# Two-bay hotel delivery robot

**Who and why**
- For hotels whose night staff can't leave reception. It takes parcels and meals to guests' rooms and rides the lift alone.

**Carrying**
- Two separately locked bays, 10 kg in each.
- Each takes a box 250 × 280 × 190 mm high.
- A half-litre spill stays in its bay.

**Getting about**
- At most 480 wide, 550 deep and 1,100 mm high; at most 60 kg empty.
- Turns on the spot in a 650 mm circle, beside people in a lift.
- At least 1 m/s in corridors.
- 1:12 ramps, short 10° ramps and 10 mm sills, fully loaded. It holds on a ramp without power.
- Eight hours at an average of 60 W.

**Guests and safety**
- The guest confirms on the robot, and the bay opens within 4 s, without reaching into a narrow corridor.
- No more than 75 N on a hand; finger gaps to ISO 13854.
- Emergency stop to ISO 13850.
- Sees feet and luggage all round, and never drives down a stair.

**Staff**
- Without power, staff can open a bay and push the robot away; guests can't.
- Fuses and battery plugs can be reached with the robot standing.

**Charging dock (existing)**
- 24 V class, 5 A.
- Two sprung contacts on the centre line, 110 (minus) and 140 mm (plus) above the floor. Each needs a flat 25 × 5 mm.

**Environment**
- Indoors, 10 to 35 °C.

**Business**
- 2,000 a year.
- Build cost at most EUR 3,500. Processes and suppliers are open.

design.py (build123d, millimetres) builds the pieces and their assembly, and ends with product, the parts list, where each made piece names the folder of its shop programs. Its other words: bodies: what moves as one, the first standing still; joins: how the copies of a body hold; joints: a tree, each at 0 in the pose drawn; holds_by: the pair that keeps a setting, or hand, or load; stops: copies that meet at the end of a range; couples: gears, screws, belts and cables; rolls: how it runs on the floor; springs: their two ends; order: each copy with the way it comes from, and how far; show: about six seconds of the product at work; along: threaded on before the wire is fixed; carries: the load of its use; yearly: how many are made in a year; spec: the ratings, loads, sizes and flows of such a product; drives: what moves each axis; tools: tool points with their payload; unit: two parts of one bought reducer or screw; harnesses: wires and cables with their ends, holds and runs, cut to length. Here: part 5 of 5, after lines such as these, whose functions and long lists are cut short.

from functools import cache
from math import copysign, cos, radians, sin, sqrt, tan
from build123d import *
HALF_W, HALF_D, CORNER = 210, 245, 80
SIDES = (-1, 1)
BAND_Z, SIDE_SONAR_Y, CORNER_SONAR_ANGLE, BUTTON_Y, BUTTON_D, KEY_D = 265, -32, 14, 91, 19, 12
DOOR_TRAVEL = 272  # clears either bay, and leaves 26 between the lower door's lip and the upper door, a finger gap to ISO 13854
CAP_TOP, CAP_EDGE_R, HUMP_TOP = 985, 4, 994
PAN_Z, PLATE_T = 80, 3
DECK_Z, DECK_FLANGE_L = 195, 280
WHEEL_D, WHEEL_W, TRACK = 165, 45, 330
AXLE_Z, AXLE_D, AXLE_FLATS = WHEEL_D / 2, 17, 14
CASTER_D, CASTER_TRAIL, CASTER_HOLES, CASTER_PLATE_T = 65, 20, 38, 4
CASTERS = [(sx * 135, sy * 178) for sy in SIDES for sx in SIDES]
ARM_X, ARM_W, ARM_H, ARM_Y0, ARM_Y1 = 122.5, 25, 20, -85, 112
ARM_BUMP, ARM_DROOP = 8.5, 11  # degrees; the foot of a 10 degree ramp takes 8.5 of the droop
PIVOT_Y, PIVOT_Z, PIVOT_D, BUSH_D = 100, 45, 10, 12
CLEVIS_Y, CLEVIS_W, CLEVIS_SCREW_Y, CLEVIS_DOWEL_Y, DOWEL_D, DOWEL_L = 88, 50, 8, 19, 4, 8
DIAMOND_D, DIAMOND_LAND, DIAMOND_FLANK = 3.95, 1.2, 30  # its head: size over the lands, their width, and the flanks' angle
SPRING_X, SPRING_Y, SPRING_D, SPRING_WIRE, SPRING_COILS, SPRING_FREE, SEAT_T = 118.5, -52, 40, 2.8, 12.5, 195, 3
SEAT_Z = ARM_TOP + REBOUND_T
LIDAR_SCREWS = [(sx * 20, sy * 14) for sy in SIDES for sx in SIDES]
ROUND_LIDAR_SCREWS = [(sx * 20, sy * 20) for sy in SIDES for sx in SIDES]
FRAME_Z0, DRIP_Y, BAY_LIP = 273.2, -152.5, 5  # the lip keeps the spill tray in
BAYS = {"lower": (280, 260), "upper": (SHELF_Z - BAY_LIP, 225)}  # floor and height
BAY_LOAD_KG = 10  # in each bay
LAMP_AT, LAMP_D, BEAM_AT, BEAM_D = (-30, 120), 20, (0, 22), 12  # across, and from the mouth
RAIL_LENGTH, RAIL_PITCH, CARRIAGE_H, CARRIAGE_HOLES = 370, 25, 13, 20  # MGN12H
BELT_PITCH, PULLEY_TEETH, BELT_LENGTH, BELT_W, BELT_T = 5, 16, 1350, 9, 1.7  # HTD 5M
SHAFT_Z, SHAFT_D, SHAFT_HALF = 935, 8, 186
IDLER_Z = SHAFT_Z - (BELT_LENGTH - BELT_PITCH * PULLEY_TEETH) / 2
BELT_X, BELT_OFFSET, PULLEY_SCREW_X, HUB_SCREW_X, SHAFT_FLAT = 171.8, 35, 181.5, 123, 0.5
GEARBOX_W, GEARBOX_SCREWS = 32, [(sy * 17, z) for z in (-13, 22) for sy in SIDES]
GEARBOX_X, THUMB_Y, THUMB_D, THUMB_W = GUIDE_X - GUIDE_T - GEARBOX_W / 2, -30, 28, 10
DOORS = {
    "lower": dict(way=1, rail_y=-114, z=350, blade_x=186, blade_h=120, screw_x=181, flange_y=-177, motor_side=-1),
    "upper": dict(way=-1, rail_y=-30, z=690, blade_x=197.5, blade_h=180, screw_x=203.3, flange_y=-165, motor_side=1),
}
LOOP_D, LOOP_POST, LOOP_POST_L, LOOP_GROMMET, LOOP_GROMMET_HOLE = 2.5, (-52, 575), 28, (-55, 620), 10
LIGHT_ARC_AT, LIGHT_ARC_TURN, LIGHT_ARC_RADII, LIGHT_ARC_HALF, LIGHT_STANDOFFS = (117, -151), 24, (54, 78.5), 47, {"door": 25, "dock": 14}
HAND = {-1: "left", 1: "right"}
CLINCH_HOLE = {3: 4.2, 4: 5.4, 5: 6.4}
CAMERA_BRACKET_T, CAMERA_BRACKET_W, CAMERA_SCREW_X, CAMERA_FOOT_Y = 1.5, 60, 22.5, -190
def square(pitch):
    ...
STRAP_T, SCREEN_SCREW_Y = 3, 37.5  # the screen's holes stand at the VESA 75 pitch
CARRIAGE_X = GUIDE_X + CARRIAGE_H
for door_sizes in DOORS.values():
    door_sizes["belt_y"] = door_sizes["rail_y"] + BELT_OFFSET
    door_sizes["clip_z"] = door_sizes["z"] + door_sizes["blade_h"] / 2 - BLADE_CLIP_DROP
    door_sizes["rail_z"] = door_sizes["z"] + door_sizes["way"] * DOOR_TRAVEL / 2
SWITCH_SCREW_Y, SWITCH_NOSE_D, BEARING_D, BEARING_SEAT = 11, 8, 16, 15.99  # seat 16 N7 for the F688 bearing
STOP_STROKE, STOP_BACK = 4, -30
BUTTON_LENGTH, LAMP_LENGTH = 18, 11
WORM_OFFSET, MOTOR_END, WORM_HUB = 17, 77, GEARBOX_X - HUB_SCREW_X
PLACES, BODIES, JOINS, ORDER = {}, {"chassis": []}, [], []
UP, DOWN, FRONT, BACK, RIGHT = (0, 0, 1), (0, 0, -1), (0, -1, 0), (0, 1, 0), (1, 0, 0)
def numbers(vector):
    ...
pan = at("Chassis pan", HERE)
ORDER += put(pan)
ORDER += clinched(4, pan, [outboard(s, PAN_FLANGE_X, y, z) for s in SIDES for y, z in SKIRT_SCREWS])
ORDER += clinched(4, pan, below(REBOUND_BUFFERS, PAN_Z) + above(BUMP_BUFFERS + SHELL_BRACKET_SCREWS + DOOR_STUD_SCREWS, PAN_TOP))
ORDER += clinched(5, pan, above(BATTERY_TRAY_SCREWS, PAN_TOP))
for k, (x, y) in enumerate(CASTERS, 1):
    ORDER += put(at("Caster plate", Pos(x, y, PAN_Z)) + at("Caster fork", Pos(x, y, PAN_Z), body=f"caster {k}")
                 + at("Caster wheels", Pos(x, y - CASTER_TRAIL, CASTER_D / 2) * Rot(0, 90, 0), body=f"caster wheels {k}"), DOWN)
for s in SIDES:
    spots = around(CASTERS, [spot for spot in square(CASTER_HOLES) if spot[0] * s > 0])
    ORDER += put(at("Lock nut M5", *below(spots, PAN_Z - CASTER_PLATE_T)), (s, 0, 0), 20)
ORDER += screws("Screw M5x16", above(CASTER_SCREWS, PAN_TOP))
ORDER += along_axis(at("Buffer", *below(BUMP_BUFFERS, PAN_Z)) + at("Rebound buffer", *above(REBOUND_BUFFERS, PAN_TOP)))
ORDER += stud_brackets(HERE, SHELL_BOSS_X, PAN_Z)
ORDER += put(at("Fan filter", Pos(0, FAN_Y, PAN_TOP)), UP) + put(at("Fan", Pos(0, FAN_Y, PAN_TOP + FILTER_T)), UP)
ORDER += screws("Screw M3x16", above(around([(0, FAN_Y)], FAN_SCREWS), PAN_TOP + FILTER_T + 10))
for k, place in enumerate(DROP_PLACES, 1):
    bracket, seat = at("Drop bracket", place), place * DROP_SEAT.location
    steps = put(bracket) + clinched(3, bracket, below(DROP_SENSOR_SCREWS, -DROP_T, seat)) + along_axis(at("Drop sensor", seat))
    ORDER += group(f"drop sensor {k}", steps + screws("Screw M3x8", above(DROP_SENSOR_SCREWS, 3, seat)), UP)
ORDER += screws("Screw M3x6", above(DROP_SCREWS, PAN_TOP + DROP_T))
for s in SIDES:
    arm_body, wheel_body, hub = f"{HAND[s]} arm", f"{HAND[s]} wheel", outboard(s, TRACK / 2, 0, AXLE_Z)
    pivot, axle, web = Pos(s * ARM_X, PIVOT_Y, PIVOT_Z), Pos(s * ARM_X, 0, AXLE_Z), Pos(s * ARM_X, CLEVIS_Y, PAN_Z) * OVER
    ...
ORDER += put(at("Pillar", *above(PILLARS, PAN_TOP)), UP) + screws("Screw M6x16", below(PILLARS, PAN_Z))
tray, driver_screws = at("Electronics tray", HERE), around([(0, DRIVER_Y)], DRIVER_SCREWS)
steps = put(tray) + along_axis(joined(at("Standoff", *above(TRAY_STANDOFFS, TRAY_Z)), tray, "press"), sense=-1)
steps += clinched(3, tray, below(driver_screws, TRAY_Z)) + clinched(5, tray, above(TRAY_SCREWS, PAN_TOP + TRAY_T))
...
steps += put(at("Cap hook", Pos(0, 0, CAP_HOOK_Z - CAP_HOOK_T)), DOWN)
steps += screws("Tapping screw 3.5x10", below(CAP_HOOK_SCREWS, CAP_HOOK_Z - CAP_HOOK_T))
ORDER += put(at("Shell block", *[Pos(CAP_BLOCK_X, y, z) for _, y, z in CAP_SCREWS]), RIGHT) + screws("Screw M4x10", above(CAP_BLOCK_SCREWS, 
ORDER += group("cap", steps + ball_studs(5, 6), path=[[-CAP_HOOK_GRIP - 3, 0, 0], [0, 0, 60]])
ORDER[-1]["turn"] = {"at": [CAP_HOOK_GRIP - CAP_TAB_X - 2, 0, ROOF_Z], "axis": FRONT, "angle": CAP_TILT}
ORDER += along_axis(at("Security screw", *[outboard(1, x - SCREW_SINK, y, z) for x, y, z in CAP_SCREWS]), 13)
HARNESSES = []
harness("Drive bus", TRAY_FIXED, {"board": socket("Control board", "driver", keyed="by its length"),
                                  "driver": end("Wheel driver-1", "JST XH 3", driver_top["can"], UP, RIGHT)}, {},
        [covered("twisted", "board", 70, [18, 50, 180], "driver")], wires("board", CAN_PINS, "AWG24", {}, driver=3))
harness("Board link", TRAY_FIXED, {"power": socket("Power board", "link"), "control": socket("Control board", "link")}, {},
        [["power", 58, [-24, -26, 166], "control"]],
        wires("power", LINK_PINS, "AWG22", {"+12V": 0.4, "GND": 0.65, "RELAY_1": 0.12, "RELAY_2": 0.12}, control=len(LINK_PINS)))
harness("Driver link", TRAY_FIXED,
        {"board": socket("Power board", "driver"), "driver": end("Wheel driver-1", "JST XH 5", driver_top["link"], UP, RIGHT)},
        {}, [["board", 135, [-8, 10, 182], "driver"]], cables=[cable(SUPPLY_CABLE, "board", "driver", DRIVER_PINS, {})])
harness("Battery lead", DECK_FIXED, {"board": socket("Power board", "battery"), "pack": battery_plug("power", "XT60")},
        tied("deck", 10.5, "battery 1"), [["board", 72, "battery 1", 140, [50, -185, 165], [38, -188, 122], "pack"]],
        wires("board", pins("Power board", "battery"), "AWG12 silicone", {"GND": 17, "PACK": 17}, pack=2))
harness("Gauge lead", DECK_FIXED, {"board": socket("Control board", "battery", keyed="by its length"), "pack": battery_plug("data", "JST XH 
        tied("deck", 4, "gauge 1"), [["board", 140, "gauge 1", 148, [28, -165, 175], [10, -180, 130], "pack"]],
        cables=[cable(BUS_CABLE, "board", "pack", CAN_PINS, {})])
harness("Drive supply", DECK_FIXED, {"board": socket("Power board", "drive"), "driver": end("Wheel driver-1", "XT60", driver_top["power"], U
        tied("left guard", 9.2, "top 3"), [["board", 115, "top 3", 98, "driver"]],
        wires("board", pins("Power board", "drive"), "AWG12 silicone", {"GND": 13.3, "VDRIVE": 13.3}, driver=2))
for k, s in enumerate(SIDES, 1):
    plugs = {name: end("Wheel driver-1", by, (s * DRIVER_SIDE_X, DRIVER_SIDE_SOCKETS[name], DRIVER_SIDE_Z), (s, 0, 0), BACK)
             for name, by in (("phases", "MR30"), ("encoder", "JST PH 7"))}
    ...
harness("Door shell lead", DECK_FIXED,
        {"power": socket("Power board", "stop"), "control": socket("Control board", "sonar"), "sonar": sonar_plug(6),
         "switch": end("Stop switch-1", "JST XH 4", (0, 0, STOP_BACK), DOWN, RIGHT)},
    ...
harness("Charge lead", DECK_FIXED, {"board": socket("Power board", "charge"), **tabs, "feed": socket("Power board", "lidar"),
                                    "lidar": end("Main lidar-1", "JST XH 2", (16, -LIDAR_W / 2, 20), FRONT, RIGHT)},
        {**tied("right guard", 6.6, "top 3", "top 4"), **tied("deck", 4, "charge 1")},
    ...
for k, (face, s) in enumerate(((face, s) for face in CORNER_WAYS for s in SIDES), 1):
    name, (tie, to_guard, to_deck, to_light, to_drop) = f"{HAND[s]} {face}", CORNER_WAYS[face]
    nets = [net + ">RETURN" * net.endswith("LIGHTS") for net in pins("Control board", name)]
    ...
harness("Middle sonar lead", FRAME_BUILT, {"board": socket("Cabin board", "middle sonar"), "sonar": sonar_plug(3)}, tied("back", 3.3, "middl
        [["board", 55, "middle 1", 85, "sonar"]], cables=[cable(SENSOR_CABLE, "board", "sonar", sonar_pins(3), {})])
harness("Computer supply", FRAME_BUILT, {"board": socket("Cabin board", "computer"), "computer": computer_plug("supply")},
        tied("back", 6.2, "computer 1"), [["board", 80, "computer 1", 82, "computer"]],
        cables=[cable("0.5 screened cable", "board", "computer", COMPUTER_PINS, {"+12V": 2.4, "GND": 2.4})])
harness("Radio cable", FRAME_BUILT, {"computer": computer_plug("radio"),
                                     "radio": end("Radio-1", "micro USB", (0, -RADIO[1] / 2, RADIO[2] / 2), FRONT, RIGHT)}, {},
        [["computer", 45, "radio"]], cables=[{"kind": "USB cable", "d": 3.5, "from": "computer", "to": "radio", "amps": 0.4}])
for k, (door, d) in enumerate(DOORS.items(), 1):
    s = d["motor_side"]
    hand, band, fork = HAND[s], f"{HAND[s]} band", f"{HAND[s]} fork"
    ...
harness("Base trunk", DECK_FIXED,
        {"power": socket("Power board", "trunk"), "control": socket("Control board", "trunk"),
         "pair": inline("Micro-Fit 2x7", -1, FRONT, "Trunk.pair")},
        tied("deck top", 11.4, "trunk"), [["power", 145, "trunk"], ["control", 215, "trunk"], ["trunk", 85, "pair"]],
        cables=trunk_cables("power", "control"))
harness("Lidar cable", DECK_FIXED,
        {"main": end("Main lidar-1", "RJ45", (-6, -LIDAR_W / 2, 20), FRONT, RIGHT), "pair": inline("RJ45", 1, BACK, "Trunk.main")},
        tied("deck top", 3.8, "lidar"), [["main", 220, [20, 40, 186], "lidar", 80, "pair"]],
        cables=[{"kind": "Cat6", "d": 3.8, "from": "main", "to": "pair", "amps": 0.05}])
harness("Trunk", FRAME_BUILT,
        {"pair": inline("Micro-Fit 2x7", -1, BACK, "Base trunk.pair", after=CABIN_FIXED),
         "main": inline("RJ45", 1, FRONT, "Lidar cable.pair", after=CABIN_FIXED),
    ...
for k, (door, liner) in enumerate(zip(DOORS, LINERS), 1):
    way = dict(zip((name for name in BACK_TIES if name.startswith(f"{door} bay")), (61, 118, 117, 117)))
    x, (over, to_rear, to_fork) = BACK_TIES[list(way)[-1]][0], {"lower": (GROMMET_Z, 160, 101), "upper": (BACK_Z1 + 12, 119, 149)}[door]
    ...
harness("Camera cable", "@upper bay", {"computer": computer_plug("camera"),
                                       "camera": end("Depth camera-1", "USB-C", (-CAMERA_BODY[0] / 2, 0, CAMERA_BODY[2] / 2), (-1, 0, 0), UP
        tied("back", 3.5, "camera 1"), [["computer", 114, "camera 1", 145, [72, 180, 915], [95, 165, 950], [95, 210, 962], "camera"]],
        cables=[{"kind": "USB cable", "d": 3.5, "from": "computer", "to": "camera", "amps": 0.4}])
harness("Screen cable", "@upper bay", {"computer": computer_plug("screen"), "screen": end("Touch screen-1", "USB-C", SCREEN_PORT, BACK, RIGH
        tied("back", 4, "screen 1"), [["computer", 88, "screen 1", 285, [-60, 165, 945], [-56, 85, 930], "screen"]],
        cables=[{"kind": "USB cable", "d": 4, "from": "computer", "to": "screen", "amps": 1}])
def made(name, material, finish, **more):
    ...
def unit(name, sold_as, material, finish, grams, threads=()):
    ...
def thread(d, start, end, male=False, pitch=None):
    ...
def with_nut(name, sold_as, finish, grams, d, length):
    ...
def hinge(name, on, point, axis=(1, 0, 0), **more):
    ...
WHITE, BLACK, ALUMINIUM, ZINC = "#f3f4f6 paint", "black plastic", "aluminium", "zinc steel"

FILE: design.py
HUB_MOTOR = ("6.5 inch brushless hub motor 24 V 150 W with spring-applied 6 N m brake, Hall sensors, 4096-count encoder, two sealed 6003 bearings "
             "and solid tyre")
CASTER = "twin-wheel swivel castor 65 mm, ball race, 400 N"
GUIDE = "miniature linear guide MGN12H, rail 370 mm"
GEARMOTOR = "DC gear motor 24 V 12 W, self-locking worm gearbox 50:1 with manual override, 75 rpm, 8 mm hollow shaft, Hall encoder"
STOP = "emergency stop switch 22 mm, 2 NC, 24 V 3 A, latching, twist to release"
FLANGED_BEARING = "flanged ball bearing F688-2RS, 8 x 16 x 5"
BELT_DRIVES = [(door, s, 2 * i + j + 1, 2 * j + i + 1) for i, door in enumerate(DOORS)
               for j, s in enumerate(SIDES)]  # with the numbers of belt and idler

product = {
    "name": "Hotel delivery robot",
    "yearly": 2000,
    "pieces": {
        **made("Door shell", "PC-ABS", WHITE), **made("Dock shell", "PC-ABS", WHITE),
        **made("Left diffuser", "PC", "#cfe2ff plastic"), **made("Right diffuser", "PC", "#cfe2ff plastic"),
        **made("Sill", "ABS", WHITE), **made("Threshold", "ABS", WHITE),
        **made("Lower door", "PC-ABS", WHITE), **made("Upper door", "PC-ABS", WHITE),
        **made("Left side panel", "ABS", WHITE), **made("Right side panel", "ABS", WHITE), **made("Panel stiffener", "mild steel S235", ZINC),
        **made("Dock panel", "ABS", WHITE), **made("Top cap", "ABS", WHITE),
        **made("Lower liner", "ABS", "light grey plastic"), **made("Upper liner", "ABS", "light grey plastic"),
        **made("Shelf", "ABS", "light grey plastic"), **made("Spill tray", "ABS", "dark grey plastic"),
        **made("Contact carrier", "PA6-GF30 V0", "light grey plastic"), **made("Charging strip", "brass C260", "nickel", set=True),
        **made("Door wiper", "felt", "light grey plastic"), **made("Cap hook", "steel DC01", ZINC),
        **made("Drop bracket", "steel DC01", ZINC), **made("Deck cover", "aluminium 5052-H32", ALUMINIUM),
        **made("Screen gasket", "foam", BLACK), **made("Battery pad", "foam", BLACK),
        **made("Chassis pan", "structural steel S355", "black paint"), **made("Battery tray", "steel DC01", "black paint"),
        **made("Electronics tray", "steel DC01", ZINC), **made("Lidar cradle", "steel DC01", ZINC),
        **made("Deck", "aluminium 5052-H32", ALUMINIUM), **made("Shell block", "aluminium 6061-T6", ALUMINIUM),
        **made("Pillar", "free-cutting steel 11SMnPb30", ZINC), **made("Spacer post", "free-cutting steel 11SMnPb30", ZINC),
        **made("Clevis", "mild steel S235", ZINC), **made("Swing arm", "mild steel S235", ZINC),
        **made("Rebound plate", "mild steel S235", ZINC), **made("Splash guard", "aluminium 5052-H32", ALUMINIUM),
        **made("Pivot pin", "stainless steel 303", "stainless steel"),
        **made("Axle clamp", "aluminium 6061-T6", ALUMINIUM), **made("Spring seat", "acetal (POM)", BLACK),
        **made("Suspension spring", "spring steel", "blackened steel"), **made("Stud bracket", "steel DC01", ZINC),
        **made("Cover bracket", "steel DC01", ZINC), **made("Camera bracket", "steel DC01", ZINC), **made("Screen strap", "steel DC01", ZINC),
        **made("Upright", "aluminium 6063-T6", ALUMINIUM), **made("Cabin floor", "aluminium 5052-H32", ALUMINIUM),
        **made("Top plate", "aluminium 5052-H32", ALUMINIUM), **made("Back plate", "aluminium 5052-H32", ALUMINIUM),
        **made("Guide plate", "aluminium 5052-H32", "black anodised"), **made("Bay frame", "aluminium 5052-H32", WHITE),
        **made("Lower block", "aluminium 6061-T6", ALUMINIUM), **made("Upper block", "aluminium 6061-T6", ALUMINIUM),
        **made("Lower blade", "aluminium 6063-T6", "black anodised"), **made("Upper blade", "aluminium 6063-T6", "black anodised"),
        **made("Belt clamp", "aluminium 6061-T6", ALUMINIUM), **made("Cross shaft", "stainless steel 303", "stainless steel"),
        **made("Rail stop", "mild steel S235", ZINC),
        **made("Idler sleeve", "stainless steel 303", "stainless steel"), **made("Panel bearer", "aluminium 5052-H32", ALUMINIUM),
        **made("Power board", "FR4", "green plastic"), **made("Control board", "FR4", "green plastic"),
        **made("Cabin board", "FR4", "green plastic"), **made("Light board", "FR4", "white plastic"),

        **unit("Hub stator", HUB_MOTOR, "steel", "steel", 1250), **unit("Hub rotor", HUB_MOTOR, "aluminium", "dark grey paint", 1150),
        **unit("Tyre", HUB_MOTOR, "rubber", "black rubber", 420),
        **unit("Brake magnet", HUB_MOTOR, "steel", "steel", 450), **unit("Brake disc", HUB_MOTOR, "steel", "steel", 50),
        **unit("Hub bearing inner", HUB_MOTOR, "steel", "steel", 14), **unit("Hub bearing outer", HUB_MOTOR, "steel", "steel", 25),
        **unit("Caster plate", CASTER, "steel", ZINC, 105),
        **unit("Caster fork", CASTER, "PA6", "dark grey plastic", 95), **unit("Caster wheels", CASTER, "TPU", "grey plastic", 130),
        **unit("Pivot bush", "flanged polymer plain bearing 10 x 12 x 10", "PA6", "dark grey plastic", 1),
        **unit("Buffer", "rubber buffer 15 x 15 with M4 stud", "rubber", "black rubber", 5, [thread(4, (0, 0, 0), (0, 0, -6), True)]),
        **unit("Rebound buffer", "rubber buffer 15 x 20 with M4 stud", "rubber", "black rubber", 6, [thread(4, (0, 0, 0), (0, 0, -6), True)]),
        **unit("Battery", "LiFePO4 battery pack 25.6 V 21 Ah with protection board (BMS), thermistor, charge gauge on CAN and XT60 socket", "ABS",
               "#27496d plastic", 5250),
        **unit("Wheel driver", "dual hub motor servo driver 24 V, 2 x 15 A, two quick-stop inputs, brake output, CANopen", "aluminium",
               "dark grey paint", 430),
        **unit("Main lidar", "2D lidar 270 degrees, 25 m, Ethernet, 12 V 4 W", "PC", BLACK, 250,
               [thread(3, (x, y, 0), (x, y, 7)) for x, y in LIDAR_SCREWS]),
        **unit("Round lidar", "2D lidar 360 degrees, 12 m, USB, 5 V 2 W", "PC", BLACK, 190,
               [thread(3, (x, y, 0), (x, y, 7)) for x, y in ROUND_LIDAR_SCREWS]),
        **unit("Sonar", "ultrasonic range sensor 40 kHz, two sealed transducers, 5 V 0.05 W", "ABS", BLACK, 15),
        **unit("Drop sensor", "narrow-beam infrared cliff sensor 5 V 0.1 W", "ABS", BLACK, 6),
        **unit("Fan", "fan 40 x 10, 12 V 1 W", "PBT-GF30", BLACK, 16), **unit("Fan filter", "dust screen 40 x 40, mesh in a frame", "PA6", BLACK, 2),
        **unit("Stop switch", STOP, "PA6", "light grey plastic", 22, [thread(22, (0, 0, 0), (0, 0, -14), True, 1)]),
        **unit("Stop knob", STOP, "PA6", "#c8202a plastic", 8),
        **unit("Stop nut", "panel nut M22 x 1", "PA6", BLACK, 3, [thread(22, (0, 0, 0), (0, 0, 5), pitch=1)]),
        **with_nut("Button", "momentary push button 19 mm, 1 NO, 36 V 2 A", "dark grey plastic", 14, BUTTON_D, BUTTON_LENGTH),
        **with_nut("Key switch", "short key switch 12 mm, spring return, 1 NO, 36 V 2 A, key comes out only when off", "dark grey plastic", 12, KEY_D,
                   BUTTON_LENGTH),
        **with_nut("Bay lamp", "LED panel lamp 20 mm, 12 V 0.5 W", "white plastic", 6, LAMP_D, LAMP_LENGTH),
        **with_nut("Light beam", "time-of-flight light beam sensor M12, 5 V 0.1 W", BLACK, 5, BEAM_D, LAMP_LENGTH),
        **unit("Lower door edge", "self-adhesive ribbon safety edge 6 x 1.5 with flat tail, closes at 5 N, 8k2 end resistor", "TPE",
               "light grey plastic", 7),
        **unit("Upper door edge", "self-adhesive anti-pinch safety edge 6 x 16 with flat tail, closes at 10 N, 8k2 end resistor", "TPE",
               "black rubber", 35),
        **unit("Lead clip", "cushioned P-clip 2.5 mm, for an M3 screw", "PA6", BLACK, 0.5),
        **unit("Lead grommet", "rubber grommet 7 x 10 for a 4 mm plate", "rubber", "black rubber", 0.5),
        **unit("Security screw", "countersunk pin-hex security screw M4 x 10, white head", "steel", WHITE, 1.2,
               [thread(4, (0, 0, -2.5), (0, 0, -10), True)]),
        **unit("Computer", "fanless embedded computer 12 V 15 W with CAN, Ethernet and USB", "aluminium", "dark grey paint", 750),
        **unit("Radio", "4G and WLAN USB modem with built-in antennas, 5 V 2 W", "ABS", BLACK, 70),
        **unit("Speaker", "boxed loudspeaker 8 ohm 2 W", "ABS", BLACK, 25),
        **unit("Depth camera", "USB depth camera 5 V 2 W", "aluminium", BLACK, 70,
               [thread(3, (s * CAMERA_SCREW_X, 0, 0), (s * CAMERA_SCREW_X, 0, 6)) for s in SIDES]),
        **unit("Touch screen", "10.1 inch touch screen, USB-C, 5 V 5 W", "glass", "#101c2c plastic", 560,
               [thread(4, (0, s * SCREEN_SCREW_Y, 0), (0, s * SCREEN_SCREW_Y, 8)) for s in SIDES]),
        **unit("Ball stud", "ball stud with 3.5 self-tapping thread", "steel", ZINC, 2, [thread(3.5, (0, 0, 0), (0, 0, 7), True, -1.3)]),
        **unit("Stud grommet", "rubber grommet 4 x 9.5 for ball studs, 30 N to pull out", "rubber", "black rubber", 1),
        **unit("Cable grommet", "rubber grommet 16 x 20", "rubber", "black rubber", 2),
        **unit("Rail", GUIDE, "steel", "steel", 240),
        **unit("Carriage", GUIDE, "steel", "steel", 54, [thread(3, (CARRIAGE_H, y, z), (CARRIAGE_H - 4, y, z)) for y, z in square(CARRIAGE_HOLES)]),
        **unit("Door motor", GEARMOTOR, "zinc", ZINC, 300, [thread(4, (-GEARBOX_W / 2, y, z), (GEARBOX_W / 2, y, z)) for y, z in GEARBOX_SCREWS]),
        **unit("Worm wheel", GEARMOTOR, "brass", "brass", 50, [thread(4, (0, 8.5, -WORM_HUB), (0, SHAFT_D / 2, -WORM_HUB))]),
        **unit("Worm", GEARMOTOR, "steel", "steel", 20),
        **unit("Pulley", "timing pulley HTD 5M, 16 teeth, 9 mm, bore 8", "aluminium", ALUMINIUM, 18,
               [thread(4, (0, 9, PULLEY_SCREW_X - BELT_X), (0, SHAFT_D / 2, PULLEY_SCREW_X - BELT_X))]),
        **unit("Idler", "timing idler pulley HTD 5M, 16 teeth, 9 mm, 10 mm plain bore", "acetal (POM)", BLACK, 12),
        **unit("Belt", "timing belt HTD 1350-5M-9", "rubber", "black rubber", 48),
        **unit("Shaft bearing inner", FLANGED_BEARING, "steel", "steel", 1.5), **unit("Shaft bearing outer", FLANGED_BEARING, "steel", "steel", 3),
        **unit("End switch", "flat inductive proximity sensor 12 V 0.1 W, NPN, senses any metal at 3 mm", "PBT-GF30", "#d9a21b plastic", 5,
               [thread(3, (0, SWITCH_SCREW_Y, 0), (-5, SWITCH_SCREW_Y, 0))]),
        **unit("Slot nut", "T-slot nut M5 with spring ball, slot 6", "steel", ZINC, 2.5, [thread(5, (0, 0, -0.4), (0, 0, -5.6))]),
        **unit("Wide washer", "large washer 5.3 x 15 x 1.2, ISO 7093", "steel", ZINC, 1.5),
        **unit("Hook washer", "penny washer 4.3 x 20 x 1.25", "steel", ZINC, 3),
        **unit("Diamond pin", f"diamond locating pin, hardened and ground, shank {DOWEL_D} m6, head {DIAMOND_D} -0.01, {DOWEL_L} long", "steel",
               "steel", 0.7),

        **{f"Clinch nut M{d}": {"bought": f"CLINCH M{d}"} for d in CLINCH_HOLE}, "Standoff": {"bought": "STANDOFF M3x10"},
        **{f"{face.title()} light standoff": {"bought": f"STANDOFF M3x{length}"} for face, length in LIGHT_STANDOFFS.items()},
        "Loop standoff": {"bought": f"STANDOFF M3x{LOOP_POST_L}"},
        "Lock nut M5": {"bought": "ISO7040 M5"}, "Circlip": {"bought": "DIN6799 8"}, "Dowel": {"bought": f"ISO2338 {DOWEL_D}x{DOWEL_L}"},
        **{name: {"bought": f"{standard} {name.split()[-1]}"} for name in PLACES
           for kind, standard in (("Screw", "ISO7380"), ("Cap screw", "ISO4762"), ("Set screw", "ISO4026"), ("Countersunk screw", "ISO10642"),
                                  ("Tapping screw", "TAPPING")) if name.rpartition(" ")[0] == kind},
    },
    "bodies": BODIES,
    "joins": JOINS,

    "joints": [
        # An arm drops below level only at the foot of a ramp, over a gap, or when the robot is lifted.
        *[hinge(f"{HAND[s]} arm", "chassis", (s * ARM_X, PIVOT_Y, PIVOT_Z), range=[-ARM_BUMP, ARM_DROOP]) for s in SIDES],
        *[hinge(f"{HAND[s]} wheel", f"{HAND[s]} arm", (s * TRACK / 2, 0, AXLE_Z)) for s in SIDES],
        *[hinge(f"caster {k}", "chassis", (x, y, PAN_Z - 8), UP) for k, (x, y) in enumerate(CASTERS, 1)],
        *[hinge(f"caster wheels {k}", f"caster {k}", (x, y - CASTER_TRAIL, CASTER_D / 2)) for k, (x, y) in enumerate(CASTERS, 1)],
        # Each door opens into the other's place, so the controller opens one at a time.
        *[{"name": f"{door} door", "type": "slide", "on": "chassis", "moves": f"{door} door", "at": [CARRIAGE_X, d["rail_y"], d["z"]],
           "axis": [0, 0, d["way"]], "range": [0, DOOR_TRAVEL]} for door, d in DOORS.items()],
        *[hinge(f"{door} shaft", "chassis", (0, d["belt_y"], SHAFT_Z)) for door, d in DOORS.items()],
        *[hinge(f"{door} worm", "chassis", (d["motor_side"] * GEARBOX_X, d["belt_y"], SHAFT_Z + WORM_OFFSET), BACK) for door, d in DOORS.items()],
        *[hinge(f"{door} {HAND[s]} idler", "chassis", (s * BELT_X, d["belt_y"], IDLER_Z)) for door, d in DOORS.items() for s in SIDES],
        {"name": "stop", "type": "slide", "on": "chassis", "moves": "stop knob", "at": numbers(STOP_AT.position), "axis": BACK,
         "range": [0, STOP_STROKE],
         "holds_by": ["Stop switch-1", "Stop knob-1"]},
    ],
    "stops": [
        *[{"joint": f"{HAND[s]} arm", "at": angle, "between": [f"{piece}-{k}", f"{buffer}-{k}"]} for k, s in enumerate(SIDES, 1)
          for angle, piece, buffer in ((-ARM_BUMP, "Swing arm", "Buffer"), (ARM_DROOP, "Rebound plate", "Rebound buffer"))],
        *[{"joint": "stop", "at": stroke, "between": ["Stop knob-1", "Stop switch-1"]} for stroke in (0, STOP_STROKE)],
    ],
    "couples": [
        *[{"follows": f"{door} shaft", "drive": f"{door} door", "ratio": -DOORS[door]["way"] * 360 / (BELT_PITCH * PULLEY_TEETH),
           "between": [f"Pulley-{k}", f"Belt clamp-{k}"], "belt": f"Belt-{k}"} for door, s, k, _ in BELT_DRIVES if s == DOORS[door]["motor_side"]],
        *[{"follows": f"{door} {HAND[s]} idler", "drive": f"{door} shaft", "between": [f"Idler-{n}", f"Pulley-{k}"], "belt": f"Belt-{k}"}
          for door, s, k, n in BELT_DRIVES],
        *[{"follows": f"{door} worm", "drive": f"{door} shaft", "ratio": 50, "between": [f"Worm-{k}", f"Worm wheel-{k}"], "unit": True}
          for k, door in enumerate(DOORS, 1)],
    ],
    "springs": [{"copy": f"Suspension spring-{k}", "from": ["chassis", [s * SPRING_X, SPRING_Y, DECK_Z - SEAT_T]],
                 "to": [f"{HAND[s]} arm", [s * SPRING_X, SPRING_Y, SEAT_Z + SEAT_T]]} for k, s in enumerate(SIDES, 1)],
    "rolls": {"along": BACK, "wheels": [*[[f"{HAND[s]} wheel", f"Tyre-{k}"] for k, s in enumerate(SIDES, 1)],
                                        *[[f"caster wheels {k}", f"Caster wheels-{k}"] for k in range(1, len(CASTERS) + 1)]]},
    "drives": [
        # The brakes fall in without power: 2 x 6 N m, against 10.4 for the full robot on 10 degrees. The release key lifts them straight
        # from the pack, of which the robot always leaves a tenth; if the pack has failed, 24 V on the charging strips does the same.
        # The driver ramps at 0.6 m/s2, and at 1.5 in a stop; the empty robot's casters stay down to 2.0, and on 11 degrees.
        # With both bays full a wheel needs 3.4 N m on a 1:12 ramp, and 6.1 for the seconds of a 10 degree one; peak torque is for sills.
        # The dock face leads, also over sills, and passes 0.3 m/s only while the depth camera sees a metre of floor.
        # On 10 degrees it stays uphill, so the robot backs down.
        # Door face first it backs at 0.3 m/s at most, and so stops within the drop sensors' lead.
        *[{"joint": f"{HAND[s]} wheel", "by": [f"Hub stator-{k}", f"Hub rotor-{k}"], "rated": 5.5, "peak": 12, "speed": 834, "brake": True}
          for k, s in enumerate(SIDES, 1)],
        *[{"joint": f"{door} door", "by": [f"Door motor-{k}", f"Worm wheel-{k}"], "rated": 40, "peak": 50, "speed": 100, "brake": True}
          for k, door in enumerate(DOORS, 1)],
    ],
    "tools": [{"on": f"Spill tray-{k}", "at": [0, 0, floor + BAY_LIP], "payload_kg": BAY_LOAD_KG}
              for k, (floor, _) in enumerate(BAYS.values(), 1)],
    "carries": [{"on": [liner], "newtons": 10 * BAY_LOAD_KG} for liner in LINERS],
    "harnesses": HARNESSES,
    "order": ORDER,
    "show": [
        {"light": True, "seconds": 0.3},
        {"move": {"roll": 400}, "seconds": 2},
        {"move": {"lower door": DOOR_TRAVEL}, "seconds": 2.8},
        {"move": {"lower door": DOOR_TRAVEL}, "seconds": 0.6},
        {"move": {"lower door": 0}, "seconds": 2.8},
        {"move": {"upper door": DOOR_TRAVEL}, "seconds": 2.8},
        {"move": {"upper door": DOOR_TRAVEL}, "seconds": 0.6},
        {"move": {"upper door": 0}, "seconds": 2.8},
        {"move": {"roll": 0}, "seconds": 2.2},
    ],
    "spec": {"size": [2 * HALF_W, 2 * HALF_D, HUMP_TOP], "grams": 50000, "volts": 25.6, "watts": 60, "run_hours": 8},
}
